# Six-rotor forest inspection drone

## Who needs it and why
- Forest services, fire crews and search teams need a camera over the trees within minutes of leaving the truck.
- They order the aircraft from our catalogue, add their own camera and repair it in their own depots.

## Targets
- Camera: 1 kg, carried through landings of 5 g
- Flight: half an hour of hover with the camera
- Hover power without the camera: 1,050 W
- Mass ready to fly, without the camera: 10 kg
- Lift in gusts: at least 1.8 times take-off weight for a few seconds
- Width across the blade tips: at most 2.1 m
- Transport: a foam-lined box, 800 × 500 × 750 mm inside
- Free height under the belly: at least 400 mm, for the camera and low growth

## Use
- One person sets it up and packs it away without tools or loose parts.
- The same holds for changing the battery, and the camera stays on.
- The motors stay dead until someone standing at the aircraft releases them.
- It can be seen from below at dusk.

## Must fit
- Camera base: four M4 screws on a 20 × 60 mm pattern
- Camera supply: 12 V, 1 A, with a video line and a control line
- Buyers' chargers: lithium packs of 22.2 V nominal

## Environment
- Light rain, air up to 40 °C, uneven ground

## Business
- 300 aircraft a year
- An upper-middle product: reliability and easy repair come before price, but every costly part must earn its place.

Processes and suppliers are open.

**Design reasoning**

## What the brief asks of the structure

I size the structure for 12.5 kg at take-off, camera included. That is above the brief's 11 kg, because my parts estimate already runs over. The weight is 123 N.

- **Gust:** 41 N from each rotor gives 246 N, twice the weight.
- **Landing:** 5 g is 613 N, and on rough ground one leg may take it all.
- **Hover:** 20.4 N from each rotor.

## Rotors and folding decide the layout

| Choice | Option | At 12.5 kg and in the brief's box | Result |
|---|---|---|---|
| Propeller | 460 mm | about 1.45 kW in hover, 725 Wh in half an hour | more than a 666 Wh pack holds |
| | 570 mm | about 1.17 kW, 585 Wh | chosen |
| Arms in transport | removable | six loose arms | against the brief |
| | swing sideways 90° | tips 552 mm from centre, 1.10 m across | misses the box |
| | fold up | thrust tries to fold them; latch holds 1,000 N in flight | loses |
| | fold down | about 700 × 440 × 660 mm | chosen |

The rotors stand 650 mm from the centre and from each other, which leaves 80 mm between blade discs. The blades fold inward along the arms. A folded corner arm ends about 20 mm above the floor, so arms over 20 mm longer would need taller legs. The two side arms stand over the legs and fold 76° until they rest on them.

## A hinge that flight presses shut

Each arm pivots 163 mm from the centre and 10 mm below the tube's axis. Thrust gives 41 N × 487 mm = 20 N m. The knuckle closes on a stop in the fork whose middle is 21 mm above the pivot, so the stop takes 950 N and the latch takes none of the lift.

The latch carries only the arm's weight: about 2.6 N m over 20 mm, or 130 N, and 650 N in a 5 g landing. Its eccentric hook wedges at 5.7° and takes up the play between the pins.

The pivot is two separate shoulder screws in bronze bushes, so the wires pass between them. The screws are of grade 12.9, which hydrogen from zinc plating can make brittle, so they have a zinc-flake coating, which brings in none. The arm is a 25 × 22 mm carbon tube. At the knuckle's mouth it sees 41 N × 420 mm on a section modulus of 614 mm³, or 28 MPa.

## Plates, legs and belly

The forks sit between two carbon-fibre plates 35 mm apart, 3 mm below and 2 mm above; in aluminium the plates would weigh about 0.27 kg more. The forks' anodising insulates them from the carbon. The tray's four nuts are glued in, as carbon doesn't take pressed ones. Their flanges lie on top of the lower plate, so the screws pull them home and the glue only keeps them from turning. The leg sockets share the side forks' screw positions, so landing loads enter the forks directly.

A leg leans 19°. With 613 N on one leg, shared evenly by its two feet, the spigot at its collar sees 613 N × 167 mm = 103 N m, or 173 MPa in 7075. The inner pair of M3 bolts at that socket takes about 1.3 kN each.

The battery slides in from the tail. A quarter-turn knob frees a hinged door, which stays attached. The camera plate hangs on its own four posts ahead of the pack, so changing the pack never disturbs it.

## Motor, current and wiring

A 240 rpm/V motor gives 0.04 N m per ampere. Full throttle is governed to 4,100 rpm and needs 1.1 N m, or 28 A. Hover needs 0.55 N m, below the 0.7 N m the motor bears continuously. Two 696 bearings carry the shaft.

Six motors at 28 A plus 2 A for the avionics make 170 A. The flight controller draws this back to 100 A within 5 s. The pack plug is rated at 110 A, with 300 A peak. Each arm has a 30 A fuse, and the pack has one of 120 A.

Two AWG13 wires and a signal pair run inside each arm to the speed controller under its motor. The compass sits at the opposite end from the pack leads. Three whip aerials stand under a plastic canopy, which lets radio through, and a stub aerial hangs in the belly's nose.

## Materials and processes at 300 aircraft a year

| Pieces | Material | Process | What it asks of the shape |
|---|---|---|---|
| Centre plates | carbon-fibre sheet | routing | flat parts, inside corners rounded for the cutter |
| Avionics shelves, hub plates | 7075-T6 | laser cutting | flat parts |
| Forks, motor mounts, clamp caps, leg sockets, payload plate | 6061-T6 | milling | inside corners rounded for the cutter |
| Knuckles, latches, hub yokes | 7075-T6 | milling | the same |
| Motor bells, leg spigots | 7075-T6 | turning, then holes | round profiles |
| Motor bases; shafts | 6061-T6; stainless 303 | turning; shafts ground | bearing fits |
| Canopy | PC-ABS | injection moulding | draft, 2 mm side walls |
| Surround, tray, door, pod covers, tee halves | PA6-GF30 | injection moulding | draft, rounded inside corners |
| Skid feet | EPDM | rubber moulding | pulls off its core |
| Gasket, cushions | foam | laser cutting | flat parts |
| Lenses; latch springs | acrylic; stainless 304 | laser cutting; coiling | flat discs; plain coils |
| Power and light boards | FR4 | etched and soldered | parts on flat boards |

Pod covers (1,800 a year) and tee halves (1,200) suit moulds easily. The canopy and tray, at 300 a year, justify theirs less easily; moulding gives their screw wells, and the tray's hinge lugs and inner wall, in one piece. Carbon tubes, blades, magnets, stators, bearings, the other electronics and the battery are bought.

## Building and repairing it

1. Forks, leg sockets, standoffs and camera plate go on the lower plate, then the legs.
2. The power board follows. Each arm arrives wired and plugs in as one spare part.
3. The upper plate comes down with the flight controller and radios, then the surround, then the satellite receiver on its posts.
4. Tray and door, canopy, propellers and battery finish it.

Four screws release the canopy. Hatches in the upper plate reach each arm's plugs and cable tie.

## Check against the brief

| Target | Verdict |
|---|---|
| 10 kg without camera | **Missed:** estimated 11.2 kg with wiring, even with centre plates of carbon fibre. The milled hinges, though already hollowed, must lose more metal, but they weigh only about 1 kg, so the pack must also get lighter cells that hold the same energy and still give 170 A for 5 s, all at a higher price. Hinges and pack have to be worked out; if a new weight sum still exceeds 10 kg, the buyer must say whether that will do. |
| Half an hour with camera | To be tested: about 600 Wh of 666 Wh with avionics and camera, assuming 85% drive efficiency; the tenth left over must cover reserve and ageing, so the pack's usable energy has to be worked out |
| 1,050 W without camera | To be tested: worked out at about 1,000 W plus about 10 W for avionics, so a margin of only 40 W; each 100 g saved in weight gives back about 13 W |
| 1.8 times weight in gusts | To be tested: 2.0 calculated for up to 5 s, about 1.5 after that |
| 2.1 m across blade tips | Met: 1.87 m |
| Transport box | Met: about 700 × 440 × 660 mm in 800 × 500 × 750 mm |
| 400 mm under the belly | Met: 460 mm at the door hinge |
| Camera and 5 g landing | To be tested by dropping, also onto one foot alone; the lower plate is not worked out, nor are leg, bolts and skid with all the load on one foot, and these sums must come first |
| Camera screws and supply | Met: M4 on 20 × 60 mm, and a four-pin socket with 12 V, 1 A, video and control. The supply wires of its lead are AWG26, with which the lead's plug is rated for 1 A; the AWG28 of the other thin leads would be laid out for 0.8 A |
| No tools or loose parts | Met: latches, folding blades, hinged door; the minutes that setting up takes are still to be timed |
| Motors released at the aircraft | Met: a safety button in the nose inhibits all six |
| Seen at dusk | To be tested: a downward light under each motor |
| 22.2 V packs | Met: six cells × 3.7 V = 22.2 V |
| Rain and 40 °C | To be tested: the body sheds rain from above and drains below; the motors have no shaft seals, so their bearings must be sealed ones. The heat of motors, speed controllers and pack in 40 °C air has to be measured |
| Uneven ground | To be tested: the feet span about 370 × 530 mm; the slope at which it tips needs working out |
| Price | Not costed: a costing must show before release whether each costly part earns its place |

Weak spots, both still open:

- Nothing locks a folded arm; the box's foam holds it, but outside the box it can swing and pinch a hand. Each arm needs a captive strap.
- A corner arm must be lowered by hand. If it drops freely, its pivot screws are likely to yield and must be replaced. Unnoticed, that can cost the arm in flight, so a rubber buffer well below the pivot must catch each corner arm before the metal stop does. It needs a metal bracket under the fork, as only the thin plastic of belly and battery door lies behind the arms; buffer and bracket have to be worked out and tested by free drops.

The model that follows has neither the lighter hinges and pack nor the buffers and straps. The weight, the buffers, the straps and the costing hold up its release.

design.py (build123d, millimetres) builds the pieces and their assembly, and ends with product, the parts list, where each made piece names the folder of its shop programs. Its other words: bodies: what moves as one, the first standing still; joins: how the copies of a body hold; joints: a tree, each at 0 in the pose drawn; stops: copies that meet at the end of a range; springs: their two ends; order: each copy with the way it comes from, and how far; show: about six seconds of the product at work; yearly: how many are made in a year; spec: the ratings, loads, sizes and flows of such a product; drives: what moves each axis; tools: tool points with their payload; balances: it walks, flies, swims or balances; harnesses: wires and cables with their ends, holds and runs, cut to length. Part 1 of 3:

FILE: design.py
"""Six-rotor forest inspection drone with umbrella-fold arms and folding propellers."""

import functools
import math

from build123d import *


# Skeleton. Heights of the body and the arms count from the level of the arm tubes.
ARM_Z = 557
ROTOR_R = 650
ARM_ANGLES = [30 + 60 * k for k in range(6)]
SIDE_ANGLES = [90, 270]  # these arms stand over the legs
PIVOT_R, PIVOT_Z = 163, -10
CORNER_FOLD, SIDE_FOLD = 90, 76  # the side arms come to rest on the legs
PROP_ANGLES = [-40, -17, -111, -66, -17, -117]

# Body outline: one quarter, from the nose to the side arm
RIM = [(174, 51), (144, 51), (114, 102), (44, 119), (31, 150)]
RIM_ROUND = 7
WALL = 2
DRAFT = 1
SHUT_OFF = 3  # lean of the edges at which the halves of a mould shut on each other
INSIDE_R = WALL / 2  # inside corners of the mouldings

# Centre plates
LOWER_T, UPPER_T, PLATE_GAP = 3, 2, 35
FLOOR_Z = -18
ROOF_Z = FLOOR_Z + PLATE_GAP
SEAM_Z, DECK_Z = FLOOR_Z - LOWER_T, ROOF_Z + UPPER_T
EDGE_BREAK = 0.3  # on the lower plate, which fingers reach at the hinges and at the pack's plug
PLATE_INSET = 3.8  # clear of the surround's inside corner
PILLAR_AT = (150, 39)  # out of the driver's way to the pivot screws
WINDOW = [(68, -10), (106, -10), (106, 10), (68, 10)]  # between two arms
WINDOW_ANGLES = [60, 120, 240, 300]
HATCHES = [(83, 56, 40), (112, 40, 18)]  # over each arm's plugs and over its cable tie: radius, length, width

# Surround and gasket
FLANGE_W = 17
FLANGE_Z = DECK_Z + WALL
NOTCH_W = 48.8  # at the foot; its sides lean in to the fork
GASKET_W, GASKET_T, GASKET_SQUEEZED = 4, 3, 2  # sheds rain from above; the body is vented and drains below
PANEL_Y, PANEL_HOLE, BUTTON_L, BUTTON_TRAVEL = 14, 12.2, 23, 1.5  # safety button and payload socket in the nose

# Canopy
CANOPY_Z = FLANGE_Z + GASKET_SQUEEZED
CANOPY_INSET, CANOPY_LEAN, CANOPY_TOP, CANOPY_DROP = 1, 3, 110, 2.6
DOME_ROWS = [  # x, half width at the foot, crown, foot
    (-180, 95, 39, 30), (-150, 98, 54, 28), (-120, 102, 64, 28), (-90, 108, 74, 31), (-60, 114, 83, 34), (-30, 118, 89, 35), (0, 120, 91, 35),
    (30, 118, 90, 35), (60, 114, 86, 34), (90, 108, 79, 31), (120, 102, 69, 28), (150, 95, 53, 28), (180, 88, 31, 26)]
DOME_TERRACES = [(0.2, 0.98), (0.36, 0.92), (0.44, 0.78), (0.53, 0.71), (0.62, 0.64), (0.68, 0.48), (0.74, 0.39), (0.81, 0.32), (0.87, 0.16), (1, 0.03)]  # shares of width and rise
DOME_EDGE = 160
CANOPY_POST_L, SEAL_T = 20, 0.5
CANOPY_R = CANOPY_DROP / 2  # its inside corners
GATE_LAND, GATE_CLEAR = 1, 0.5  # over the side arms the rim is wider by a land for the gate
HUMP_ROWS = [(-146, 15, 84), (-136, 20, 92), (-119, 27, 96), (-96, 34, 99), (-72, 38, 101), (-45, 40, 102), (-20, 39, 101), (5, 36, 97), (25, 32, 89), (42, 28, 80)]  # x, half width, top
HUMP_BASE, HUMP_RAKE = 40, 9
SCOOP_FROM, SCOOP_TO, SCOOP_R = (-156, 20, 84), (-50, 42, 96), 9

# Belly tray
TRAY_Z, TRAY_CHAMFER = -93, 6
KNEE_Z = TRAY_Z + TRAY_CHAMFER
BOX_TOP = [*RIM[:2], (134, 68)]
BOX_FOOT = [(148, 40), (136, 51), (129, 65)]
WING_TOP = [(62, 50), *RIM[2:]]
WING_FOOT = [(40, 35), (59, 62), (27, 70), (19, 84)]
LEG_BAY_W, LEG_BAY_Y = 46, 68.5
RIB_X, RIB_PITCH, RIB_COUNT, RIB_W = 100, 11, 5, 3
RIB_TIP, RIB_DRAFT = 1.6, 0.6  # of the cross walls inside
LEDGE_TOP, LEDGE_FOOT, LEDGE_Z = [(107, 81)], [(104, 78)], -39  # over the ribs
VENT_PITCH, VENT_L, VENT_W, SIDE_VENTS, END_VENTS = 14, 9, 3, 13, 5  # slots along the bottom chamfer
TRAY_SCREW_AT, TRAY_NUT_HOLE = (50, 103), 5.4

# Battery door
DOOR_X, DOOR_Z, DOOR_GAP, DOOR_SWING = -124, TRAY_Z - 1.2, 0.4, 187.6
LUG_R, LUG_W, LUG_PLAY, TRAY_LUG_Y, DOOR_PIN_D = 3, 8, 0.3, 48, 2
DOOR_LUG_Y, DOOR_PIN_BORE = TRAY_LUG_Y - LUG_W - LUG_PLAY, DOOR_PIN_D + 0.2
LEAD_WAY_W, KEEPER_X = 74, -162.2  # the pack's lead lies between the door's two end walls; the cam drops behind the keeper
CATCH_D, CATCH_FLATS, CATCH_L, CATCH_STEM, CATCH_SQUARE, CATCH_TURN = 16, 13.5, 10, 11, 6, 90
CAM_L, CAM_W, CAM_T, CAM_Z = 32, 13, 2, -CATCH_L - 0.2
CAM_SLOT_AT, CAM_SLOT = (-162.6, 11), (40, 3)  # the lower plate backs the cam against the pack's thrust

# Payload plate, flush with the belly before the pack: four M4 for the damped base of a camera gimbal
PAYLOAD_X, PAYLOAD_SIZE, PAYLOAD_THREADS, PAYLOAD_POST_GRID, PAYLOAD_POST_L = 123, (32, 72, 8), (20, 60), (20, 36), 65
PAYLOAD_Z, PAYLOAD_WINDOW = SEAM_Z - PAYLOAD_POST_L - PAYLOAD_SIZE[2], 22

# Fold hinge
FORK_W, FORK_GAP, FORK_BACK, FORK_NOSE = 44, 35.2, -48, 8
FORK_FACE, STOP_X, STOP_Z = -10, 2, 5  # thrust closes the knuckle on the stop above the pivot
FORK_SCREW_X, FORK_SCREW_Y, FORK_THREAD = (-43, -23), 17, 8
FORK_ROOM_W, FORK_ROOM_X, WEB_Z, WEB_T = 26, -14, -10, 3
FORK_WAY_W, KNUCKLE_WAY_W, WAY_X, WAY_END, WAY_Z = 18, 10, -22, 22, 1.5  # the wires' way; the fork's passes an XT60 plug
TIE_X, TIE_Y = -37, 6
KNUCKLE_W, KNUCKLE_H, KNUCKLE_END = 33, 34, 28
HEEL_X, HEEL_Z = (1, 8), PIVOT_Z + FORK_FACE  # the heel meets the fork when the arm hangs plumb
SIDE_POCKET_X, SIDE_POCKET = 19.5, (11, 26, 8)
SOCKET_D, SOCKET_FLOOR, SOCKET_END, SOCKET_PEG_X, SOCKET_PEG_SEAT = 32, 29, 67, 52, 15.6
WIRE_HOLE, WIRE_Z, LINER_BORE, ARM_LINER_L, PHASE_LINER_L = 12, -5, 10, 12, 7
BUSH_D, BUSH_BORE, SHOULDER_L, SHOULDER_SEAT = 7, 5, 10, 3.5  # the shoulder stands in a close seat, so that the thread takes no bending
PIN_D, PIN_SEAT, LATCH_BORE, PIN_RELIEF, PIN_L = 4, 3.98, 4.05, 5, 30
LATCH_X, LATCH_Z, CATCH_X, LATCH_W, LATCH_SWING = 9, 10, -3, 10, 21
HOOK_REACH, HOOK_THROAT, HOOK_TOP, HOOK_T = 4.2, 3.7, 12, 5.5
HOOK_OFFSET, HOOK_SPARE = 1.2, 8  # the hook's face is eccentric, a self-locking wedge of 5.7 degrees: 8 degrees of turn each way take up 0.17
LATCH_TAIL, SLOT_W, SLOT_FLOOR, SLOT_END, CATCH_SLOT, CATCH_FLOOR = 22, LATCH_W + 0.3, 4.5, 27.5, LATCH_W + 1, 4.5
SPRING_X, SPRING_Z, SPRING_SEAT, SPRING_POCKET = 17.5, 3.5, 5.5, 7  # the rim of the latch's pocket leaves the spring its width at full swing
SPRING_D, SPRING_WIRE, SPRING_COILS, SPRING_FITTED, SPRING_FREE = 5, 0.6, 7, 11, 13.5
CUTTER_R, CORNER_R, POCKET_R = 3.2, 4.2, 5.2  # inside corners for end mills of 6, 8 and 10

# Carbon tubes
TUBE_D, TUBE_BORE, SKID_D, SKID_BORE = 25, 22, 20, 18
GLUE_PLAY, END_PLAY = 0.1, 1  # the pegs place an arm tube, not its sawn end

# Motor pod; x counts outward from the motor shaft
POD_R, POD_TOP, POD_BOTTOM, POD_CEILING, POD_WALL = 34, 17, -15, 13, 3
SLEEVE_R, SLEEVE_START, SLEEVE_END, TUBE_END, SPLIT = 15, -92, -47, -52, 0.25
EAR_X, EAR_Y, EAR_R, EAR_H = (-82, -56), 17.5, 4.5, 8
PEG_X, PEG_SEAT, SPOT_D = -69, 16, 6.5  # a rib along the clamp carries the peg's thread
BOSS_AT, BOSS_R, BOSS_THREAD = (18, 26.5), 5, 7
RAMP_X, RAMP_TOP, RAMP_W = (-46, -37), 22, 18
RECESS_Y, RECESS_Z, RECESS_H = 32.5, 5, 6  # a sunk panel in each flank
PHASE_X, AIR_WAYS, AIR_WAY_W = 24, 5, 12  # channels through the motor's flange and the rim of its seat let air in and rain out
FOOT_X, FOOT_L, FOOT_W, FOOT_Z, FOOT_BLEND = 28.5, 23, 26, -24, (10, 19)
TUB_DRAIN_X, TUB_DRAIN, WELL_DRAIN_Y, WELL_DRAIN = 15.3, (14, 4), 8.9, (8, 3.4)
GUARD_T, GUARD_W, GUARD_TOP = 4.4, 20, 41
LIGHT_X, LIGHT_Z, LIGHT_BOARD, LIGHT_PAD_Y, LENS_D, LENS_T = 27, -17, (13, 19), 5.5, 14, 2
ESC_SIZE, ESC_X, ESC_SCREWS, ESC_EAR_T = (42, 26, 12), -8, [(-18, 17), (-18, -17)], 2  # the screws end under two air ways

# Motor, 6010 outrunner
MOTOR_Z, MOTOR_D, MOTOR_H = 16, 68, 27
BASE_D, BASE_T, BASE_H, MOTOR_PCD, MOTOR_THREAD = 64, 3, 20, 25, 6
STATOR_D, STATOR_BORE, STATOR_Z, STATOR_H, COIL_H, SLOTS, POLES = 60, 32, 8, 10, 3, 24, 28
STATOR_STEP_D, BASE_BORE = 35, 13
BEARING_D, SHAFT_D, BEARING_W, BEARING_Z = 15, 6, 5, (0, 15)  # 696 bearings, tight in the base; the shaft slides through them
PRELOAD_D, PRELOAD_BORE, PRELOAD_T, PRELOAD_GAP = 8.5, 6.2, 0.12, 0.5  # a wave spring, 0.9 high when free, takes up the rings' widths and lifts the bell the way the thrust does
SPACER_D, SPACER_BORE, SPACER_L = 8, 6.1, BEARING_Z[1] - BEARING_W  # backs the upper inner ring when the magnets draw the bell home
RING_BORE, RING_Z, RING_TOP, AIR_GAP = 65, 4.5, 22.5, 0.3
BELL_TOP, BELL_UNDER, BELL_HUB_D, BELL_NOSE_D, BELL_LIP_D, BELL_CHAMFER = 26, 23.5, 20, 8.5, 61, 2
BELL_VENTS, BELL_VENT_R, BELL_VENT_D = 6, 20, 15
JOURNAL_D, BELL_NOSE_Z = 5.99, BASE_H + PRELOAD_GAP  # ground to g6
SHAFT_PRESS_D, SHAFT_HEAD_D, SHAFT_Z, PILOT_D, PILOT_H = 6.03, 7, -2.2, 4, 5
CLIP_GROOVE, CLIP_T = 5, 0.7

# Folding propeller; z counts from the bell's seat: 4 mm pilot, two M3 at 12
PROP_SCREW_X, BLADE_X, POST_D = 6, 21, 8
YOKE_L, YOKE_W, YOKE_T, YOKE_BOSS_D, HUB_PLATE_T = 60, 20, 3, 19, 2
EYE_D, EYE_T, WASHER_T = 20, 4.5, 1
WAVE_D, WAVE_BORE, WAVE_T, WAVE_GAP, SHIM_T = 14, 8.2, 0.15, 0.6, 0.2  # the wave spring stands 1.08 high when free
YOKE_H = YOKE_T + WASHER_T + EYE_T + SHIM_T + WAVE_GAP
BLADE_ROWS = [  # from the pivot: distance, chord, twist, thickness, rise
    (6, 15, 0, 4.0, 0), (16, 18, 2, 4.3, 0), (30, 29, 12, 4.3, -1.5), (48, 40, 14, 4.0, -1.5), (75, 46, 12.5, 3.6, -1), (110, 46, 11, 3.1, -0.5),
    (150, 43, 9.5, 2.6, 0), (190, 37, 8.5, 2.2, 0), (225, 29, 7.5, 1.8, 0), (250, 20, 7, 1.5, 0), (264, 11, 6, 1.3, 0)]
BLADE_CAMBER, BLADE_LAND, BLADE_FOLD = 0.05, 0.7, 122
THRUST, TOP_RPM = 41, 4100  # newtons a rotor at its governed top speed, where it takes 1.1 N m

# Landing gear; distances along a leg count from the lower plate
LEG_Y, LEG_LEAN, LEG_L = 87, 19, 550
LEG_BOSS, LEG_BOSS_L, LEG_RIB, LEG_FLANGE = 28, 36, 8, (42, 59, 5)
SPIGOT_SEAT, SPIGOT_IN, SPIGOT_COLLAR, SPIGOT_OUT, SPIGOT_BORE = 20, 30, 2, 55, 14
CROSS_BOLT_AT, CROSS_HOLE, LOCK_AT, LOCK_WASHER_T = 22, 4.2, 72, 0.5
TEE_L, TEE_R, TEE_NECK_R, TEE_NECK, TEE_FLOOR, TEE_WEB, TEE_SCREW = 84, 12.5, 15.5, 38, 12, 3, (20, 17)
TEE_BOLT_Y, TEE_BOLT_SEAT = 25, 14.5  # a bolt through neck and leg carries the skid's rocking, and holds the halves shut
SKID_L, PAD_D, PAD_L, PAD_DEPTH, PAD_BORE = 370, 32, 50, 42, 19.6

# Supply and avionics
BATTERY_SIZE, BATTERY_X, BATTERY_LEAD_AT = (217, 120, 65), -11, (26, -72)  # the bay takes 2 more each way; the pack lies aft, against the camera's weight
BULKHEAD_X = 2 * BATTERY_X - DOOR_X
CUSHION_SIZE, CUSHION_X, CUSHION_Y, ROOF_CUSHION_T, END_CUSHION_T = (50, 18), 75, 47, 3, 6
INLET_AT, INLET_SIZE, INLET_SCREW_Y, INLET_PITCH = (-143, -11), (15, 28, 13), 19, 12
PLUG_L, PLUG_NOSE, CONTACT_D = 20, (12, 25, 10), 8
BOARD_T, BOARD_FLAT, BOARD_TAB, BOARD_LIFT = 1.6, 58, (208, 42), 8
BOARD_INLET_X, BOARD_INLET_HOLE, SIGNAL_ASIDE = -86, 6.3, [16, 16, -16, 16, 16, -16]  # each signal socket lies beside its arm's outlet
INLET_ARCH = ((INLET_AT[0] + BOARD_INLET_X) / 2, INLET_AT[1] / 2)  # the inlet wires arch through the upper plate here
BOARD_SOCKETS = {  # upright JST GH sockets: name, place, nets from pin 1 on. Each has a pin count of its own, so that only its lead fits
    "J2": ("power", (64, 10), ["5V", "5V", "AMPS", "VOLTS", "GND", "GND"]),
    "J3": ("io", (64, -9), [*(f"PWM{n}" for n in range(1, 7)), "BUZZER", "SAFETY", "GIMBAL", "GND"]),
    "J4": ("video", (80, 0), ["12V_VIDEO", "GND", "VIDEO"]),
    "J5": ("nose", (90, 11.6), ["12V_LOAD", "GND", "VIDEO", "GIMBAL", "SAFETY", "GND", None]),
    "J6": ("spare", (73, 13), ["5V_SPARE", "5V_SPARE", None, "GND", "GND"])}
VOLTS, ARM_AMPS = 22.2, 18  # six cells; what a motor bears without end
ARM_PEAK = 28  # each speed controller holds its motor to this current, on any charge and with the rotor fouled
PACK_AMPS, PACK_PEAK = (len(ARM_ANGLES) * amps + 2 for amps in (ARM_AMPS, ARM_PEAK))
PACK_LIMIT, BURST_SECONDS = 100, 5  # within this time the flight controller draws the common throttle back to this pack current
ARM_FUSE, PACK_FUSE = 30, 120  # time-lag: they clear a short, and flight opens neither
BOARD_SCREWS = [(97, 0), (-97, 0), (29, 50), (-29, 50), (-29, -50), (29, -50)]
DAMPER_AT, DAMPER_H, SHELF_T = (28, 28), 8, 2
CONTROLLER_SIZE = (60, 44, 16)
CONTROLLER_Z = DECK_Z + DAMPER_H + SHELF_T
GNSS_X, GNSS_D, GNSS_H, MAST_L = 100, 50, 14, 25  # the compass lies at the other end from the pack's leads
MASTS = [(107, 29), (107, -29), (130, 0)]
RADIO_SIZE, RECEIVER_SIZE, VIDEO_SIZE = (22, 50, 11), (22, 40, 9), (22, 44, 13)
WHIPS, WHIP_STUB, WHIP_D = [(180, 56, 70), (300, 78, 40), (60, 78, 40)], 5, 5  # angle, radius, length: the aerials stand free over the deck, under the plastic canopy
BELLY_AERIAL_X, BELLY_AERIAL_L, AERIAL_STUD = 155, 31, 10  # the control receiver's second aerial hangs in the empty nose, and sees the ground

M3_CLEAR, M4_CLEAR, M6_CLEAR, M3_SINK, M4_SINK = 3.4, 4.5, 6.6, 6.8, 9.2
PITCH = {3: 0.5, 4: 0.7, 6: 1, 12: 0.75, 16: 1}
UP, DOWN = (Align.CENTER, Align.CENTER, Align.MIN), (Align.CENTER, Align.CENTER, Align.MAX)
NOSE_PANEL = Pos(RIM[0][0], 0, SEAM_Z) * Rot(0, 90 - DRAFT, 0) * Pos(SEAM_Z, 0, 0)  # z points out, x down
PANEL_PLACES, TAIL_PANEL = [Pos(0, y, 0) * NOSE_PANEL for y in (PANEL_Y, -PANEL_Y)], Rot(0, 0, 180) * NOSE_PANEL


def slope(degrees):
    return math.tan(math.radians(degrees))


def quartered(points):
    """A closed outline, or four copies of a place, from its first quarter."""
    half = [*points, *[(-x, y) for x, y in reversed(points)]]
    return half + [(-x, -y) for x, y in half]


def on_arm(angle, along, across):
    turn = math.radians(angle)
    return (along * math.cos(turn) - across * math.sin(turn), along * math.sin(turn) + across * math.cos(turn))


FORK_SCREWS = [on_arm(a, PIVOT_R + x, y) for a in ARM_ANGLES for x in FORK_SCREW_X for y in (-FORK_SCREW_Y, FORK_SCREW_Y)]
PLATE_SCREWS = FORK_SCREWS + quartered([PILLAR_AT])
CANOPY_POSTS = sorted(FORK_SCREWS, key=lambda at: -abs(at[0]))[:4]
LEG_SCREWS = sorted(FORK_SCREWS, key=lambda at: abs(at[0]))[:8]
PAYLOAD_POSTS = [(PAYLOAD_X + x / 2, y / 2) for x, y in quartered([PAYLOAD_POST_GRID])]


def outline(quarter, z, inset=0.0, radius=RIM_ROUND):
    """A body outline with rounded corners at height z, drawn in by inset."""
    with BuildSketch(Plane.XY.offset(z)) as plan:
        Polygon(*quartered(quarter), align=None)
        if inset:
            offset(amount=-inset, kind=Kind.INTERSECTION)
        fillet(plan.vertices(), max(radius - inset / 2, 3))
    return plan.sketch


def dome_section(x, half, crown, foot):
    side = [(half * across, foot + (crown - foot) * up) for across, up in DOME_TERRACES] + [((half + DOME_EDGE) / 2, foot), (DOME_EDGE, foot - 1)]
    points = [*[(x, -y, z) for y, z in reversed(side)], (x, 0, crown), *[(x, y, z) for y, z in side]]
    top = Edge.make_spline(points, parameters=list(range(len(points))))
    return Face(Wire([top, *Wire.make_polygon([points[-1], (x, DOME_EDGE, 0), (x, -DOME_EDGE, 0), points[0]], close=False).edges()]))


def hump_section(x, half, top):
    side = [(0.45 * half, top - 1.5), (0.8 * half, top - 7), (half, top - 18), (half + 3, (top - 18 + HUMP_BASE) / 2), (half + 6, HUMP_BASE)]
    points = [(x + (z - HUMP_BASE) * slope(HUMP_RAKE), y, z) for y, z in [*[(-y, z) for y, z in reversed(side)], (0, top), *side]]
    return Face(Wire([Edge.make_spline(points, parameters=list(range(len(points)))), Edge.make_line(points[-1], points[0])]))


def narrowed_rim(by):
    """The body outline, drawn in over the side arms."""
    return [*RIM[:-1], (RIM[-1][0], RIM[-1][1] - by)]


def hump(wall):
    with BuildPart() as body:
        loft([hump_section(x + wall * (k == 0), half - wall, top - wall) for k, (x, half, top) in enumerate(HUMP_ROWS)])
        fillet(body.faces().sort_by(Axis.X)[0].edges().sort_by(Axis.Z)[-1], CANOPY_R)
    return body.part


@functools.cache
def canopy_body(wall=0):
    """The canopy as one solid; with a wall, the room inside it."""
    drop, rim, plan = (CANOPY_DROP, CANOPY_Z - 1, narrowed_rim(GATE_LAND)) if wall else (0, CANOPY_Z, RIM)
    with BuildPart() as body:
        loft([dome_section(x, half, crown - drop, foot - drop) for x, half, crown, foot in DOME_ROWS])
        add(hump(wall))
        if not wall:
            fillet(body.edges(Select.NEW), CANOPY_R)
        loft([outline(plan, z, CANOPY_INSET + wall + (z - CANOPY_Z) * slope(CANOPY_LEAN)) for z in (rim, CANOPY_TOP)], ruled=True, mode=Mode.INTERSECT)
        if wall:
            fillet(body.edges(Select.NEW), CANOPY_R)
        for side in (1, -1):  # a scoop in each shoulder of the hump
            start, end = (Vector(x, side * y, z) for x, y, z in (SCOOP_FROM, SCOOP_TO))
            way = end - start
            with BuildSketch(Plane((start + end) / 2, x_dir=way, z_dir=way.cross(Vector(0, side, 1)))):
                Ellipse(way.length / 2 + wall, SCOOP_R + wall)
                split(bisect_by=Plane.ZX)
            revolve(axis=Axis(start, way), mode=Mode.SUBTRACT)
            if wall:
                fillet(body.edges(Select.NEW), CANOPY_R)
        with Locations([(x, y, DECK_Z + CANOPY_POST_L + WALL - wall) for x, y in CANOPY_POSTS]):  # screw wells
            Cone(3.3 + 0.75 * wall, 4 + 0.75 * wall, 30, align=UP, mode=Mode.SUBTRACT)
    return body.part


def canopy_holes():
    with BuildPart() as holes:
        with Locations([(x, y, DECK_Z + CANOPY_POST_L) for x, y in CANOPY_POSTS]):
            Cylinder(M3_CLEAR / 2, WALL, align=UP)
    return holes.part


def make_canopy():
    with BuildPart() as canopy:
        add(canopy_body())
        add(canopy_body(WALL), mode=Mode.SUBTRACT)
        add(canopy_holes(), mode=Mode.SUBTRACT)
    return canopy.part


@functools.cache
def belly_box(wall=0):
    """The battery box from nose to tail as one solid; with a wall, the room inside it."""
    with BuildPart() as box:
        loft([outline(BOX_TOP, SEAM_Z, wall), outline(BOX_FOOT, KNEE_Z + wall / 2, wall), outline(BOX_FOOT, TRAY_Z + wall, TRAY_CHAMFER + wall / 2)], ruled=True)
        if wall:
            fillet(box.edges().group_by(Axis.Z)[0], WALL)
    return box.part


def battery_bay(start, end, wall=0):
    """The straight part of the box from one x to another; with a wall, the room inside it."""
    top, foot = BOX_TOP[-1][1], BOX_FOOT[-1][1]
    side = [(foot - TRAY_CHAMFER - wall / 2, TRAY_Z + wall), (foot - wall, KNEE_Z + wall / 2), (top - wall, SEAM_Z)]
    with BuildPart() as bay:
        with BuildSketch(Plane.YZ.offset(start)) as across:
            Polygon(*side, *[(-y, z) for y, z in reversed(side)], align=None)
            if wall:
                fillet(across.vertices().sort_by(Axis.Y)[:4], WALL)
        extrude(amount=end - start)
    return bay.part


def leg_bays(wall):
    """A bay for each leg, open to the side so that the tray drops past it."""
    with BuildPart() as bays:
        with BuildSketch(Plane.XY.offset(SEAM_Z)):
            with GridLocations(1, 2 * (LEG_BAY_Y + 50), 1, 2):
                RectangleRounded(LEG_BAY_W + 2 * wall, 100 + 2 * wall, 2 + wall)
        extrude(amount=TRAY_Z - SEAM_Z, taper=-2)
    return bays.part


def screw_wells(wall):
    with BuildPart() as wells:
        with Locations([Pos(x, y, SEAM_Z - WALL + wall) * Rot(0, 0, math.degrees(math.atan2(y, x))) for x, y in quartered([TRAY_SCREW_AT])]):
            Cone(5 + wall, 4.3 + wall, 32, align=DOWN)
    return wells.part


def new_corners(builder, top=SEAM_Z):
    """The edges that the last feature has made below that height."""
    return builder.edges(Select.NEW).filter_by_position(Axis.Z, TRAY_Z, top - 0.1)


def belly_wings(wall=0):
    """A wing to each side; with a wall, the room inside them."""
    with BuildPart() as wings:
        loft([outline(WING_TOP, SEAM_Z, 1.5 * wall), outline(WING_FOOT, KNEE_Z + 1 + wall, 0.75 * wall)], ruled=True)
        if wall:
            fillet(wings.edges().group_by(Axis.Z)[0], WALL)
        for hollow in (screw_wells(wall), leg_bays(wall)):
            add(hollow, mode=Mode.SUBTRACT)
            if wall:
                fillet(new_corners(wings), INSIDE_R)
    return wings.part


def belly_ledge(wall=0):
    """The ledge over the ribs; with a wall, the room inside it."""
    with BuildPart() as ledge:
        loft([outline(LEDGE_TOP, SEAM_Z, wall), outline(LEDGE_FOOT, LEDGE_Z + wall, wall)], ruled=True)
        if wall:
            fillet(ledge.edges().group_by(Axis.Z)[0], INSIDE_R)
        add(leg_bays(wall), mode=Mode.SUBTRACT)
    return ledge.part


@functools.cache
def tray_body():
    """The belly as one solid."""
    with BuildPart() as body:
        add(belly_box())
        for bulge in (belly_wings(), belly_ledge()):
            add(bulge)
            fillet(new_corners(body), INSIDE_R)
        with BuildSketch(Plane.XY.offset(SEAM_Z)):  # ribs under the corner arms
            with Locations(quartered([(RIB_X, BOX_TOP[-1][1] - 1)])), GridLocations(RIB_PITCH, 1, RIB_COUNT, 1):
                Rectangle(RIB_W, 7)
        extrude(amount=KNEE_Z + 2 - SEAM_Z, taper=0.7)
    return body.part


def door_seam(side):
    """The plane in which the tray (1) or the door (-1) ends; it faces that piece."""
    return Plane((DOOR_X + side * DOOR_GAP / 2, 0, TRAY_Z), z_dir=(side, 0, side * slope(RIB_DRAFT)))


def cross_wall(x, side, top):
    """A drafted wall across the belly: its face rises from x."""
    lean = (top - TRAY_Z) * slope(RIB_DRAFT)
    with BuildPart() as wall:
        with BuildSketch(Plane.XZ):
            Polygon(*[(x + side * aside, z) for aside, z in ((0, TRAY_Z), (RIB_TIP + 2 * lean, TRAY_Z), (RIB_TIP + lean, top), (lean, top))], align=None)
        extrude(amount=RIM[-1][1], both=True)
    return wall.part


def hinge_lugs(y, side):
    """The two lugs of the tray (1) or the door (-1), before they are drilled."""
    with BuildPart() as lugs:
        with BuildSketch(*[Plane((DOOR_X, at_y, DOOR_Z), x_dir=(side, 0, 0), z_dir=(0, -side, 0)) for at_y in (y, -y)]):
            Circle(LUG_R)
            Polygon((0, 0), (LUG_R, 0), (LUG_R + 0.3, WALL), (0, WALL), align=None)
        extrude(amount=LUG_W / 2, both=True)
    return lugs.part


def belly_openings(side, other_lug_y):
    """What tray (1) and door (-1) both have: vents in the chamfer of the end, and notches for the other's lugs."""
    with BuildPart() as openings:
        with BuildSketch(Plane.XY.offset(TRAY_Z)):
            with Locations((side * (BOX_FOOT[0][0] - TRAY_CHAMFER + 2), 0)), GridLocations(1, VENT_PITCH, 1, END_VENTS):
                SlotOverall(VENT_L, VENT_W, rotation=90)
        extrude(amount=TRAY_CHAMFER + WALL, taper=DRAFT)
        with Locations([(DOOR_X, y, DOOR_Z) for y in (other_lug_y, -other_lug_y)]):
            Box(3 * LUG_R, LUG_W + 2 * LUG_PLAY, LUG_R + 1, align=UP)
    return openings.part


@functools.cache
def tray_room():
    """The room inside the tray, which runs on past its open end."""
    bulkhead, middle = cross_wall(BULKHEAD_X, 1, SEAM_Z - 12), BULKHEAD_X + RIB_TIP
    with BuildPart() as room:
        add(belly_box(WALL))
        split(bisect_by=Plane.YZ.offset(middle))
        add(battery_bay(-RIM[0][0], middle, WALL))
        add(bulkhead, mode=Mode.SUBTRACT)
        fillet(new_corners(room, LEDGE_Z), INSIDE_R)
        add(belly_wings(WALL))
        add(belly_ledge(WALL) - bulkhead)
    return room.part


def tray_holes():
    with BuildPart() as holes:
        add(belly_openings(1, DOOR_LUG_Y))
        with BuildSketch(Plane.XY.offset(TRAY_Z)):
            with GridLocations(VENT_PITCH, 2 * (BOX_FOOT[-1][1] - TRAY_CHAMFER + 2), SIDE_VENTS, 2):
                SlotOverall(VENT_L, VENT_W)
        extrude(amount=TRAY_CHAMFER + WALL, taper=DRAFT)
        with BuildSketch(Plane.XY.offset(TRAY_Z)):
            with Locations((PAYLOAD_X, 0)):
                RectangleRounded(PAYLOAD_SIZE[0] + 1, PAYLOAD_SIZE[1] + 1, 5.5)
        extrude(amount=WALL)
        with Locations([(x, y, SEAM_Z) for x, y in quartered([TRAY_SCREW_AT])]):
            Cylinder(M4_CLEAR / 2, WALL, align=DOWN)
    return holes.part


def make_belly_tray():
    with BuildPart() as tray:
        add(tray_body())
        add(tray_room(), mode=Mode.SUBTRACT)
        split(bisect_by=door_seam(1))
        add(tray_holes(), mode=Mode.SUBTRACT)
        add(hinge_lugs(TRAY_LUG_Y, 1))
        with Locations((DOOR_X, 0, DOOR_Z)):
            Cylinder(DOOR_PIN_D / 2, 3 * TRAY_LUG_Y, rotation=(90, 0, 0), mode=Mode.SUBTRACT)
    return tray.part


@functools.cache
def door_room():
    with BuildPart() as room:
        add(belly_box(WALL))
        split(bisect_by=door_seam(-1))
        with BuildPart(mode=Mode.SUBTRACT):  # the end walls that hold the pack
            add(cross_wall(DOOR_X - DOOR_GAP / 2, -1, SEAM_Z - 12))
            with BuildSketch(Plane.XY.offset(TRAY_Z)):
                Rectangle(2 * RIM[0][0], LEAD_WAY_W)
            extrude(amount=-TRAY_Z, taper=-RIB_DRAFT, mode=Mode.SUBTRACT)
        add(cross_wall(KEEPER_X, 1, SEAM_Z - 1), mode=Mode.SUBTRACT)
    return room.part


def make_battery_door():
    with BuildPart() as door:
        add(belly_box())
        split(bisect_by=door_seam(-1))
        add(door_room(), mode=Mode.SUBTRACT)
        add(belly_openings(-1, TRAY_LUG_Y), mode=Mode.SUBTRACT)
        add(hinge_lugs(DOOR_LUG_Y, -1))
        with Locations((DOOR_X, 0, DOOR_Z)):
            Cylinder(DOOR_PIN_BORE / 2, 3 * TRAY_LUG_Y, rotation=(90, 0, 0), mode=Mode.SUBTRACT)
    return door.part


def make_payload_plate():
    """The camera's base bears on z = 0."""
    with BuildPart() as plate:
        with BuildSketch():
            RectangleRounded(*PAYLOAD_SIZE[:2], 5)
            RectangleRounded(PAYLOAD_WINDOW, PAYLOAD_WINDOW, POCKET_R, mode=Mode.SUBTRACT)
            for grid, d in ((PAYLOAD_THREADS, 4), (PAYLOAD_POST_GRID, M4_CLEAR)):
                with GridLocations(*grid, 2, 2):
                    Circle(d / 2, mode=Mode.SUBTRACT)
        extrude(amount=PAYLOAD_SIZE[2])
        with GridLocations(*PAYLOAD_POST_GRID, 2, 2):
            Cone(M4_SINK / 2, M4_CLEAR / 2, (M4_SINK - M4_CLEAR) / 2, align=UP, mode=Mode.SUBTRACT)
    return plate.part


def surround_body(wall=0):
    """The band round the plates as one solid; with a wall, the room inside it."""
    with BuildPart() as body:
        loft([outline(RIM, z, wall + (z - SEAM_Z) * slope(DRAFT)) for z in (SEAM_Z, FLANGE_Z - wall)], ruled=True)
        if wall:
            fillet(body.edges().group_by(Axis.Z)[-1], INSIDE_R)
    return body.part


def fork_notches():
    with BuildPart() as notches:
        with BuildSketch(Plane.XY.offset(SEAM_Z)):
            with PolarLocations(PIVOT_R + FORK_FACE - 4, len(ARM_ANGLES), ARM_ANGLES[0]):
                Rectangle(12, NOTCH_W)
        extrude(amount=DECK_Z - SEAM_Z, taper=SHUT_OFF)
    return notches.part


def surround_openings():
    with BuildPart() as openings:
        add(fork_notches())
        extrude(outline(RIM, DECK_Z, FLANGE_W), WALL)
        with BuildSketch(Plane.XY.offset(DECK_Z)):
            with Locations(FORK_SCREWS):
                Circle(3.6)
            with Locations(quartered([PILLAR_AT])):
                Circle(M3_CLEAR / 2)
        extrude(amount=WALL)
    return openings.part


def catch_cutout():
    """The hole in the tail, with two flats that keep the catch's barrel from turning."""
    with BuildPart() as cutout:
        with BuildSketch(Plane.YZ.offset(2 * WALL - RIM[0][0])):
            Circle(CATCH_D / 2 + 0.1)
            Rectangle(CATCH_FLATS + 0.2, 2 * CATCH_D, mode=Mode.INTERSECT)
        extrude(amount=-50)
    return cutout.part


def make_surround():
    with BuildPart() as surround:
        add(surround_body())
        add(surround_body(WALL), mode=Mode.SUBTRACT)
        add(surround_openings(), mode=Mode.SUBTRACT)
        add(catch_cutout(), mode=Mode.SUBTRACT)
        with Locations(PANEL_PLACES):
            Cylinder(PANEL_HOLE / 2, 4 * WALL, mode=Mode.SUBTRACT)
    return surround.part


def blind_thread(d, depth):
    """A tapped hole down from z = 0, with the run-out and the point of its drill."""
    core = (d - PITCH[d]) / 2
    with BuildPart() as hole:
        with BuildSketch(Plane.XZ):
            Polygon((0, 0), (0, -depth - 2 - 0.6 * core), (core, -depth - 2), (core, -depth), (d / 2, -depth), (d / 2, 0), align=None)
        revolve(axis=Axis.Z)
    return hole.part


def make_lower_plate():
    with BuildSketch() as window:
        Polygon(*WINDOW, align=None)
        fillet(window.vertices(), 6)
    socket_screws = [(INLET_AT[0], INLET_AT[1] + y) for y in (INLET_SCREW_Y, -INLET_SCREW_Y)]
    with BuildPart() as plate:
        with BuildSketch():
            add(outline(RIM, 0, PLATE_INSET))
            with Locations([Rot(0, 0, a) for a in WINDOW_ANGLES]):
                add(window.sketch, mode=Mode.SUBTRACT)
            with Locations(CAM_SLOT_AT):
                SlotOverall(*CAM_SLOT, rotation=90, mode=Mode.SUBTRACT)
            with Locations(INLET_AT):
                RectangleRounded(INLET_SIZE[0] + 0.6, INLET_SIZE[1] + 0.6, 2, mode=Mode.SUBTRACT)
            with Locations((PAYLOAD_X, 0)):
                RectangleRounded(36, 22, 6, mode=Mode.SUBTRACT)
            Circle(44, mode=Mode.SUBTRACT)
            with GridLocations(144, 1, 2, 1):
                RectangleRounded(34, 76, 8, mode=Mode.SUBTRACT)
            with Locations((-119, 0)):
                RectangleRounded(22, 40, 6, mode=Mode.SUBTRACT)
        extrude(amount=LOWER_T)
        chamfer(plate.edges().filter_by(Plane.XY), EDGE_BREAK)
        with BuildSketch():
            for places, d in ((PLATE_SCREWS + BOARD_SCREWS + socket_screws, M3_CLEAR), (PAYLOAD_POSTS, M4_CLEAR),
                              (quartered([TRAY_SCREW_AT]), TRAY_NUT_HOLE), ([(BELLY_AERIAL_X, 0)], M6_CLEAR)):
                with Locations(places):
                    Circle(d / 2)
        extrude(amount=LOWER_T, mode=Mode.SUBTRACT)
    return plate.part


def make_upper_plate():
    with BuildSketch() as hatches:
        with Locations((76, 0)):  # the avionics leads rise here
            RectangleRounded(52, 46, 8)
        for radius, length, width in HATCHES:
            with PolarLocations(radius, len(ARM_ANGLES), ARM_ANGLES[0]):
                RectangleRounded(length, width, 6)
        fillet(corners(hatches.sketch_local), 2)
    with BuildPart() as plate:
        with BuildSketch():
            add(outline(RIM, 0, PLATE_INSET))
            add(hatches.sketch, mode=Mode.SUBTRACT)
            with Locations((RIM[0][0], 0)):  # passes the button and the socket of the nose
                RectangleRounded(58, 52, 5, mode=Mode.SUBTRACT)
            with Locations((-RIM[0][0], 0)):  # passes the door's catch
                RectangleRounded(33, 26, 3, mode=Mode.SUBTRACT)
            with Locations(INLET_ARCH):
                SlotOverall(60, 30, rotation=math.degrees(math.atan2(-INLET_AT[1], BOARD_INLET_X - INLET_AT[0])), mode=Mode.SUBTRACT)
            Circle(24, mode=Mode.SUBTRACT)
            with Locations(PLATE_SCREWS + MASTS + quartered([DAMPER_AT])):
                Circle(M3_CLEAR / 2, mode=Mode.SUBTRACT)
        extrude(amount=UPPER_T)
    return plate.part


def make_controller_shelf():
    with BuildPart() as shelf:
        with BuildSketch():
            RectangleRounded(2 * DAMPER_AT[0] + 12, 2 * DAMPER_AT[1] + 12, 6)
            Circle(14, mode=Mode.SUBTRACT)
            with Locations(quartered([DAMPER_AT])):
                Circle(M3_CLEAR / 2, mode=Mode.SUBTRACT)
        extrude(amount=SHELF_T)
    return shelf.part


def make_aerial_shelf():
    ears = [(x - GNSS_X, y) for x, y in MASTS]
    with BuildPart() as shelf:
        with BuildSketch() as plan:
            Circle(GNSS_D / 2 + 2)
            with Locations(ears):
                Circle(5.5)
                Circle(M3_CLEAR / 2, mode=Mode.SUBTRACT)
            Circle(11, mode=Mode.SUBTRACT)
        extrude(plan.sketch, SHELF_T)
    return shelf.part


def make_gasket():
    plan = narrowed_rim(GATE_LAND + GATE_CLEAR)
    with BuildPart() as gasket:
        extrude(outline(plan, 0, CANOPY_INSET), GASKET_T)
        extrude(outline(plan, 0, CANOPY_INSET + GASKET_W), GASKET_T, mode=Mode.SUBTRACT)
    return gasket.part


def cushion(thickness):
    with BuildPart() as pad:
        with BuildSketch():
            RectangleRounded(*CUSHION_SIZE, 4)
        extrude(amount=thickness)
    return pad.part


def make_battery_cushion():
    return cushion(ROOF_CUSHION_T)


def make_end_cushion():
    return cushion(END_CUSHION_T)


def make_hinge_fork():
    with BuildPart() as fork:
        with BuildSketch(Plane.XZ) as side:
            Polygon((FORK_BACK, FLOOR_Z), (FORK_NOSE, FLOOR_Z), (FORK_NOSE, ROOF_Z), (FORK_BACK, ROOF_Z), align=None)
            nose = side.vertices().group_by(Axis.X)[-1].sort_by(Axis.Y)
            fillet(nose[0], FORK_NOSE)
            fillet(side.vertices().group_by(Axis.X)[-1].sort_by(Axis.Y)[-1], 5)
        extrude(amount=FORK_W / 2, both=True)
        with BuildSketch(Plane.YZ.offset(STOP_X)):  # between the cheeks
            Rectangle(FORK_GAP, 2 * PLATE_GAP)
        extrude(amount=FORK_NOSE, mode=Mode.SUBTRACT)
        for x, width, top, corner in ((FORK_FACE, FORK_GAP, STOP_Z, CUTTER_R), (WAY_X, FORK_WAY_W, WAY_Z, POCKET_R)):
            with BuildSketch(Plane.YZ.offset(x)):
                with Locations((0, top - PLATE_GAP / 2)):
                    RectangleRounded(width, PLATE_GAP, corner)
            extrude(amount=FORK_NOSE - x, mode=Mode.SUBTRACT)
        for z, way in ((WEB_Z, 1), (WEB_Z - WEB_T, -1)):  # hollow above and below the web
            with BuildSketch(Plane.XY.offset(z)):
                with Locations((FORK_ROOM_X - 25, 0)):
                    RectangleRounded(50, FORK_ROOM_W, POCKET_R)
            extrude(amount=way * PLATE_GAP, mode=Mode.SUBTRACT)
        with Locations((0, 0, CATCH_FLOOR)):
            Box(40, CATCH_SLOT, PLATE_GAP, align=UP, mode=Mode.SUBTRACT)
        with BuildSketch(Plane.XY.offset(WEB_Z)):  # for the cable tie
            with Locations((TIE_X, TIE_Y), (TIE_X, -TIE_Y)):
                Circle(2.5)
        extrude(amount=-WEB_T, mode=Mode.SUBTRACT)
        with BuildSketch(Plane.XZ):
            with Locations((0, PIVOT_Z)):
                Circle(BUSH_D / 2)  # H7 for the flanged bushes
            with Locations((CATCH_X, LATCH_Z)):
                Circle(PIN_SEAT / 2)
            with Locations((-30, -0.5)):
                SlotOverall(28, 10.4)  # lightening window
        extrude(amount=FORK_W, both=True, mode=Mode.SUBTRACT)
        with Locations([Pos(CATCH_X, s * PIN_L / 2, LATCH_Z) * Rot(-90 * s, 0, 0) for s in (1, -1)]):
            Cylinder(PIN_RELIEF / 2, FORK_W, align=UP, mode=Mode.SUBTRACT)
        with Locations([Pos(x, y, z) * Rot(flip, 0, 0) for x in FORK_SCREW_X for y in (FORK_SCREW_Y, -FORK_SCREW_Y) for z, flip in ((ROOF_Z, 0), (FLOOR_Z, 180))]):
            add(blind_thread(3, FORK_THREAD), mode=Mode.SUBTRACT)
    return fork.part


def make_knuckle():
    top = KNUCKLE_H / 2
    with BuildPart() as knuckle:
        with BuildSketch(Plane.XZ) as side:
            Polygon((-8, -15), *[(x, HEEL_Z) for x in HEEL_X], (16, -top), (KNUCKLE_END, -top), (KNUCKLE_END, top), (STOP_X, top), (STOP_X, 2), (-8, -5), align=None)
            fillet(side.vertices().group_by(Axis.X)[0], 6.5)
            fillet([side.vertices().sort_by_distance(corner)[0] for corner in ((STOP_X, 2, 0), (16, -top, 0))], 6.2)
        extrude(amount=KNUCKLE_W / 2, both=True)
        with BuildSketch(Plane.XZ.offset(KNUCKLE_W / 2), Plane.XZ.offset(SIDE_POCKET[2] - KNUCKLE_W / 2)):
            with Locations((SIDE_POCKET_X, 0)):
                RectangleRounded(*SIDE_POCKET[:2], CORNER_R)
        extrude(amount=-SIDE_POCKET[2], mode=Mode.SUBTRACT)
        with Locations([Pos(0, s * KNUCKLE_W / 2, PIVOT_Z) * Rot(-90 * s, 0, 0) for s in (1, -1)]):
            Cylinder(BUSH_BORE / 2, SHOULDER_SEAT, align=DOWN, mode=Mode.SUBTRACT)
        with BuildSketch(Plane.YZ.offset(KNUCKLE_END)):
            Circle(SOCKET_D / 2)
        extrude(amount=SOCKET_END - KNUCKLE_END)
        with BuildSketch(Plane.YZ.offset(SOCKET_FLOOR)):
            Circle((TUBE_D + GLUE_PLAY) / 2)
        extrude(amount=SOCKET_END, mode=Mode.SUBTRACT)
        chamfer(knuckle.edges().group_by(Axis.X)[-1], 1)
        with BuildSketch(Plane.XY.offset(WAY_Z)):  # open below, so that the wires cut the corner when folded
            RectangleRounded(2 * WAY_END, KNUCKLE_WAY_W, CORNER_R)
        extrude(amount=-KNUCKLE_H, mode=Mode.SUBTRACT)
        with BuildSketch(Plane.YZ.offset(SOCKET_FLOOR)):
            with Locations((0, WIRE_Z)):
                Circle(WIRE_HOLE / 2)
        extrude(amount=-ARM_LINER_L, mode=Mode.SUBTRACT)
        with BuildSketch(Plane.XY.offset(SLOT_FLOOR)):
            RectangleRounded(2 * SLOT_END, SLOT_W, CUTTER_R)
        extrude(amount=KNUCKLE_H, mode=Mode.SUBTRACT)
        with Locations((SPRING_X, 0, SPRING_Z)):
            Cylinder(SPRING_SEAT / 2, 2, align=UP, mode=Mode.SUBTRACT)
        with BuildSketch(Plane.XZ):
            for at, d in (((0, PIVOT_Z), 4), ((LATCH_X, LATCH_Z), PIN_SEAT), ((SOCKET_PEG_X, 0), 3)):  # M4, pin, M3
                with Locations(at):
                    Circle(d / 2)
        extrude(amount=KNUCKLE_W, both=True, mode=Mode.SUBTRACT)
        with Locations([Pos(SOCKET_PEG_X, s * SOCKET_PEG_SEAT, 0) * Rot(-90 * s, 0, 0) for s in (1, -1)]):
            Cylinder(SPOT_D / 2, 2, align=UP, mode=Mode.SUBTRACT)
    return knuckle.part


def make_latch():
    """A rocker about its pin at the origin: the spring wedges the hook behind the catch pin, the thumb presses the tail."""
    tail, floor = LATCH_TAIL - LATCH_X, SLOT_FLOOR - LATCH_Z
    radius = math.hypot(LATCH_X - CATCH_X, HOOK_OFFSET) + PIN_D / 2
    tip, middle, throat = ((-math.sqrt(radius ** 2 - (y + HOOK_OFFSET) ** 2), y) for y in (-HOOK_REACH, 0, HOOK_THROAT))
    # the heel meets the slot's floor while the arm is folded, the tail at full swing
    heel, lifted = ((x, floor / math.cos(math.radians(turn)) + x * slope(turn)) for x, turn in ((-5.5, -HOOK_SPARE), (tail, LATCH_SWING)))
    nose = middle[0] - HOOK_T
    with BuildPart() as latch:
        with BuildSketch() as side:
            with BuildLine():
                ThreePointArc(tip, middle, throat)
                Polyline(throat, (-8, HOOK_THROAT), heel, (2, -4.5), lifted, (tail, HOOK_TOP), (nose, HOOK_TOP), (nose, HOOK_THROAT + 1), tip)
            make_face()
            fillet([v for v in side.vertices() if abs(v.Y - HOOK_THROAT) < 0.01], 1.6)
            fillet(side.vertices().group_by(Axis.Y)[-1], 2)
            fillet(side.vertices().sort_by_distance(tip)[0], 0.5)
            Circle(LATCH_BORE / 2, mode=Mode.SUBTRACT)
        extrude(amount=LATCH_W / 2, both=True)
        with Locations(Pos(SPRING_X - LATCH_X, SPRING_Z + SPRING_FITTED - LATCH_Z, 0) * Rot(90, 0, 0)):
            Cylinder(SPRING_POCKET / 2, SPRING_FITTED, align=UP, mode=Mode.SUBTRACT)
    return latch.part


def make_latch_spring():
    return make_sleeve(SPRING_D, SPRING_D - 2 * SPRING_WIRE, SPRING_FITTED)


def corners(sketch):
    """The vertices of a sketch at which its outline has a kink."""
    def kinked(vertex):
        a, b = (e.tangent_at(0 if (e @ 0 - Vector(vertex)).length < 1e-4 else 1) for e in sketch.edges() if e.distance_to(vertex) < 1e-4)
        return abs(a.dot(b)) < 0.999
    return sketch.vertices().filter_by(kinked)


def pod_plan(start):
    """The pod from above: a disc with four screw bosses, and a neck that begins at start."""
    with BuildSketch() as plan:
        Circle(POD_R)
        with Locations((start / 2, 0)):
            Rectangle(-start, 2 * SLEEVE_R)
        with Locations(quartered([BOSS_AT])):
            Circle(BOSS_R)
        fillet(corners(plan.sketch_local).filter_by(lambda v: v.X > start + 1), CORNER_R)
    return plan.sketch


def half_sleeve():
    """One half of the split clamp round the tube's end, with its four ears and the seat of its peg screw."""
    length = SLEEVE_END - SLEEVE_START
    with BuildPart() as half:
        with BuildSketch(Plane.XY.offset(SPLIT)) as plan:
            with Locations((SLEEVE_START + length / 2, 0)):
                Rectangle(length, 2 * SLEEVE_R)
            with Locations([(x, 0) for x in EAR_X]):
                RectangleRounded(2 * EAR_R, 2 * (EAR_Y + EAR_R), 2.7)
            fillet(corners(plan.sketch_local).filter_by(lambda v: SLEEVE_START + 1 < v.X < SLEEVE_END - 1), CORNER_R)
        extrude(amount=PEG_SEAT)
        with BuildSketch(Plane.YZ.offset(SLEEVE_START)):
            Circle(SLEEVE_R)
            Rectangle(4 * SLEEVE_R, 2 * EAR_H)
            Rectangle(SPOT_D, 2 * PEG_SEAT)
            Circle(TUBE_D / 2, mode=Mode.SUBTRACT)
        extrude(amount=length, mode=Mode.INTERSECT)
        with Locations((PEG_X, 0, PEG_SEAT)):
            Cylinder(1.5, 5, align=DOWN, mode=Mode.SUBTRACT)  # M3
    return half.part


EARS = [(x, y) for x in EAR_X for y in (EAR_Y, -EAR_Y)]
MOTOR_SCREWS = [on_arm(45 + 90 * k, MOTOR_PCD / 2, 0) for k in range(4)]

def controller_room():
    with BuildSketch() as room:
        Circle(POD_R - POD_WALL)
        with Locations((SLEEVE_END + POD_WALL + 15, 0)):
            RectangleRounded(30, TUBE_D + 0.4, CORNER_R)
        with Locations(quartered([BOSS_AT])):
            Circle(BOSS_R, mode=Mode.SUBTRACT)
        fillet(corners(room.sketch_local), CORNER_R)
    return room.sketch


def air_ways():
    with BuildSketch() as ways:
        with PolarLocations((PHASE_X + POD_R + 1) / 2, AIR_WAYS):
            SlotCenterToCenter(POD_R + 1 - PHASE_X, AIR_WAY_W)
    return ways.sketch


def make_motor_mount():
    with BuildPart() as mount:
        extrude(Pos(0, 0, SPLIT) * pod_plan(SLEEVE_END), POD_TOP - SPLIT)
        with BuildSketch(Plane.XZ):  # the ramp before the motor
            Polygon((RAMP_X[0], POD_TOP), (-POD_R - 1, POD_TOP), (-POD_R - 1, RAMP_TOP), (RAMP_X[1], RAMP_TOP), align=None)
        extrude(amount=RAMP_W / 2, both=True)
        add(half_sleeve())
        extrude(controller_room(), POD_CEILING, mode=Mode.SUBTRACT)
        with BuildSketch(Plane.YZ.offset(SLEEVE_END)):
            Circle(TUBE_D / 2)
        extrude(amount=10, mode=Mode.SUBTRACT)
        with Locations((0, 0, MOTOR_Z)):  # centres the motor
            Cylinder(BASE_D / 2 + 0.1, 2, align=UP, mode=Mode.SUBTRACT)
        extrude(Pos(0, 0, MOTOR_Z) * air_ways(), POD_TOP - MOTOR_Z, mode=Mode.SUBTRACT)
        with Locations([(0, side * (RECESS_Y + 2), RECESS_Z) for side in (1, -1)]):
            Box(POD_R, 4, RECESS_H, align=UP, mode=Mode.SUBTRACT)
        with BuildSketch():
            Circle(BASE_BORE / 2)  # clears the shaft's clip and keeps the lower bearing in
            with Locations((PHASE_X, 0)):
                Circle(WIRE_HOLE / 2)
            with Locations(MOTOR_SCREWS):
                Circle(M3_CLEAR / 2)
            with Locations(EARS + ESC_SCREWS):
                Circle(1.5)  # M3
        extrude(amount=POD_TOP, mode=Mode.SUBTRACT)
        with Locations([(x, y, POD_CEILING) for x, y in MOTOR_SCREWS]):
            Cone(M3_SINK / 2, M3_CLEAR / 2, (M3_SINK - M3_CLEAR) / 2, align=UP, mode=Mode.SUBTRACT)
        with Locations([Pos(x, y, SPLIT) * Rot(180, 0, 0) for x, y in quartered([BOSS_AT])]):
            add(blind_thread(3, BOSS_THREAD), mode=Mode.SUBTRACT)
    return mount.part


def make_clamp_cap():
    with BuildPart() as cap:
        add(half_sleeve())
        with Locations(EARS):
            Cylinder(M3_CLEAR / 2, SLEEVE_R, align=UP, mode=Mode.SUBTRACT)
    return cap.part


def pod_cover_body():
    """The cover below its rim as one solid: tub and light foot, less the screw wells."""
    with BuildPart() as body:
        extrude(pod_plan(SLEEVE_END + 0.4), SPLIT - POD_BOTTOM, taper=DRAFT)
        mirror(about=Plane.XY.offset(SPLIT / 2), mode=Mode.REPLACE)
        with BuildSketch(Plane.XY.offset(SPLIT)):
            with Locations((FOOT_X, 0)):
                RectangleRounded(FOOT_L, FOOT_W, 4)
        extrude(amount=FOOT_Z - SPLIT, taper=DRAFT)
        fillet(body.edges().group_by(Axis.Z)[0], 3)
        with BuildSketch(Plane.XY.offset(POD_BOTTOM)) as root:  # the foot blends into the tub
            with Locations((FOOT_X - FOOT_L / 2, 0)):
                RectangleRounded(2 * FOOT_BLEND[0] - 2, FOOT_BLEND[1] + 2, 3)
        with BuildSketch(Plane.XY.offset(FOOT_Z + 1)) as toe:
            with Locations((FOOT_X - FOOT_L / 2 + 4, 0)):
                RectangleRounded(FOOT_BLEND[0], FOOT_BLEND[1], 3)
        loft(ruled=True)
        with Locations([(x, y, SPLIT - WALL) for x, y in quartered([BOSS_AT])]):
            Cone(3.4, 3.1, 16, align=DOWN, mode=Mode.SUBTRACT)
    return body.part


def pod_cover_room():
    depth = SPLIT - POD_BOTTOM - WALL
    with BuildPart() as room:
        with BuildSketch(Plane.XY.offset(SPLIT)) as plan:
            Circle(POD_R - WALL)
            with Locations((SLEEVE_END + 0.4 + WALL + 15, 0)):
                Rectangle(30, 2 * (SLEEVE_R - WALL))
            with Locations(quartered([BOSS_AT])):
                Circle(BOSS_R, mode=Mode.SUBTRACT)
            fillet(corners(plan.sketch_local), 1.5 * INSIDE_R)
        extrude(amount=-depth, taper=DRAFT)
        fillet(room.edges().group_by(Axis.Z)[0], INSIDE_R)
        for width, top, floor in ((FOOT_W - 2 * WALL, SPLIT, LIGHT_Z), (LIGHT_BOARD[1] - 3, LIGHT_Z, FOOT_Z + WALL)):  # the light board lies on the step
            with BuildSketch(Plane.XY.offset(top)):
                with Locations((LIGHT_X + 0.3, 0)):
                    RectangleRounded(16 - 2 * (SPLIT - top) * slope(DRAFT), width, 2)
            extrude(amount=floor - top, taper=DRAFT)
        with Locations((LIGHT_X, 0, FOOT_Z)):
            Cylinder(LENS_D / 2 - 1.5, WALL, align=UP)
        with BuildSketch(Plane.XY.offset(POD_BOTTOM + WALL)):  # drains and vents: one for the tub, and one each side of the lens
            with Locations((TUB_DRAIN_X, 0)):
                SlotOverall(*TUB_DRAIN, rotation=90)
            with Locations((LIGHT_X, WELL_DRAIN_Y), (LIGHT_X, -WELL_DRAIN_Y)):
                SlotOverall(*WELL_DRAIN)
        extrude(amount=FOOT_Z - POD_BOTTOM - WALL, taper=DRAFT)
        with Locations([(x, y, SPLIT) for x, y in quartered([BOSS_AT])]):
            Cylinder(M3_CLEAR / 2, WALL, align=DOWN)
    return room.part


def pod_guard():
    with BuildPart() as guard:
        with BuildSketch(Plane.XY.offset(SPLIT)):
            with Locations((FOOT_X + (FOOT_L - GUARD_T) / 2 - 0.1, 0)):
                RectangleRounded(GUARD_T, GUARD_W, 2)
        extrude(amount=GUARD_TOP - SPLIT, taper=DRAFT)
        fillet(guard.edges().group_by(Axis.Z)[-1], 1)
    return guard.part


def make_pod_cover():
    with BuildPart() as cover:
        add(pod_cover_body())
        add(pod_cover_room(), mode=Mode.SUBTRACT)
        add(pod_guard())
    return cover.part


def turned(*profile):
    """A solid of revolution about z, from (diameter, z) corners."""
    with BuildPart() as part:
        with BuildSketch(Plane.XZ):
            Polygon(*[(d / 2, z) for d, z in profile], align=None)
        revolve(axis=Axis.Z)
    return part.part


STATOR_SEAT, RING_SEAT, BEARING_SEAT = STATOR_BORE - 0.05, RING_BORE - 0.05, BEARING_D - 0.01


def make_motor_base():
    low, high = BEARING_Z[0] + BEARING_W, BEARING_Z[1]
    with BuildPart() as base:
        add(turned((BEARING_SEAT + 0.6, 0), (BASE_D - 0.6, 0), (BASE_D, 0.3), (BASE_D, BASE_T), (STATOR_STEP_D, BASE_T), (STATOR_STEP_D, STATOR_Z),
                   (STATOR_SEAT, STATOR_Z), (STATOR_SEAT, BASE_H - 0.5), (STATOR_SEAT - 1, BASE_H), (BEARING_SEAT + 0.6, BASE_H), (BEARING_SEAT, BASE_H - 0.3),
                   (BEARING_SEAT, high), (BASE_BORE, high), (BASE_BORE, low), (BEARING_SEAT, low), (BEARING_SEAT, 0.3)))
        extrude(air_ways(), BASE_T, mode=Mode.SUBTRACT)  # the bush of the phase leads stands in one of them, above the water
        with Locations([Pos(x, y, 0) * Rot(180, 0, 0) for x, y in MOTOR_SCREWS]):
            add(blind_thread(3, MOTOR_THREAD), mode=Mode.SUBTRACT)
    return base.part


def make_motor_bell():
    with BuildPart() as bell:
        add(turned((SHAFT_D, BELL_NOSE_Z), (BELL_NOSE_D, BELL_NOSE_Z), (BELL_NOSE_D, BASE_H + 1), (BELL_HUB_D, BASE_H + 1), (BELL_HUB_D, BELL_UNDER), (BELL_LIP_D, BELL_UNDER),
                   (BELL_LIP_D, BASE_H), (RING_SEAT - 0.6, BASE_H), (RING_SEAT, BASE_H + 0.3), (RING_SEAT, RING_TOP), (MOTOR_D, RING_TOP), (MOTOR_D, BELL_TOP - BELL_CHAMFER),
                   (MOTOR_D - 2 * BELL_CHAMFER, BELL_TOP), (BELL_HUB_D, BELL_TOP), (BELL_HUB_D, MOTOR_H), (SHAFT_HEAD_D + 0.2, MOTOR_H),
                   (SHAFT_HEAD_D + 0.2, BELL_TOP), (SHAFT_D, BELL_TOP)))
        with BuildSketch():
            with PolarLocations(BELL_VENT_R, BELL_VENTS, 30):
                Circle(BELL_VENT_D / 2)
            with PolarLocations(PROP_SCREW_X, 2):
                Circle(1.5)  # M3
        extrude(amount=MOTOR_H, mode=Mode.SUBTRACT)
    return bell.part


def make_motor_shaft():
    groove, head, tip = BEARING_Z[0] - CLIP_T - 0.05, MOTOR_H - 0.1, MOTOR_H + PILOT_H
    return turned((0, SHAFT_Z), (JOURNAL_D - 0.6, SHAFT_Z), (JOURNAL_D, SHAFT_Z + 0.3), (JOURNAL_D, groove), (CLIP_GROOVE, groove), (CLIP_GROOVE, BEARING_Z[0]),
                  (JOURNAL_D, BEARING_Z[0]), (JOURNAL_D, BASE_H), (SHAFT_PRESS_D, BELL_NOSE_Z), (SHAFT_PRESS_D, BELL_TOP), (SHAFT_HEAD_D, BELL_TOP), (SHAFT_HEAD_D, head),
                  (PILOT_D - 0.04, head), (PILOT_D - 0.04, tip - 0.4), (PILOT_D - 0.84, tip), (0, tip))


def make_hub_yoke():
    with BuildPart() as yoke:
        with BuildSketch():
            SlotOverall(YOKE_L, YOKE_W)
        extrude(amount=YOKE_T)
        with BuildSketch():
            Circle(YOKE_BOSS_D / 2)
            with PolarLocations(BLADE_X, 2):
                Circle(POST_D / 2)
        extrude(amount=YOKE_H)
        chamfer(yoke.edges().group_by(Axis.Z)[-1], 0.3)
        with BuildSketch():
            Circle(PILOT_D / 2)
            with PolarLocations(PROP_SCREW_X, 2):
                Circle(M3_CLEAR / 2)
            with PolarLocations(BLADE_X, 2):
                Circle(2)  # M4
        extrude(amount=YOKE_H, mode=Mode.SUBTRACT)
    return yoke.part


def make_hub_plate():
    with BuildPart() as plate:
        with BuildSketch():
            SlotOverall(YOKE_L, YOKE_W)
            for x, d in ((PROP_SCREW_X, M3_CLEAR), (BLADE_X, M4_CLEAR)):
                with PolarLocations(x, 2):
                    Circle(d / 2, mode=Mode.SUBTRACT)
        extrude(amount=HUB_PLATE_T)
    return plate.part
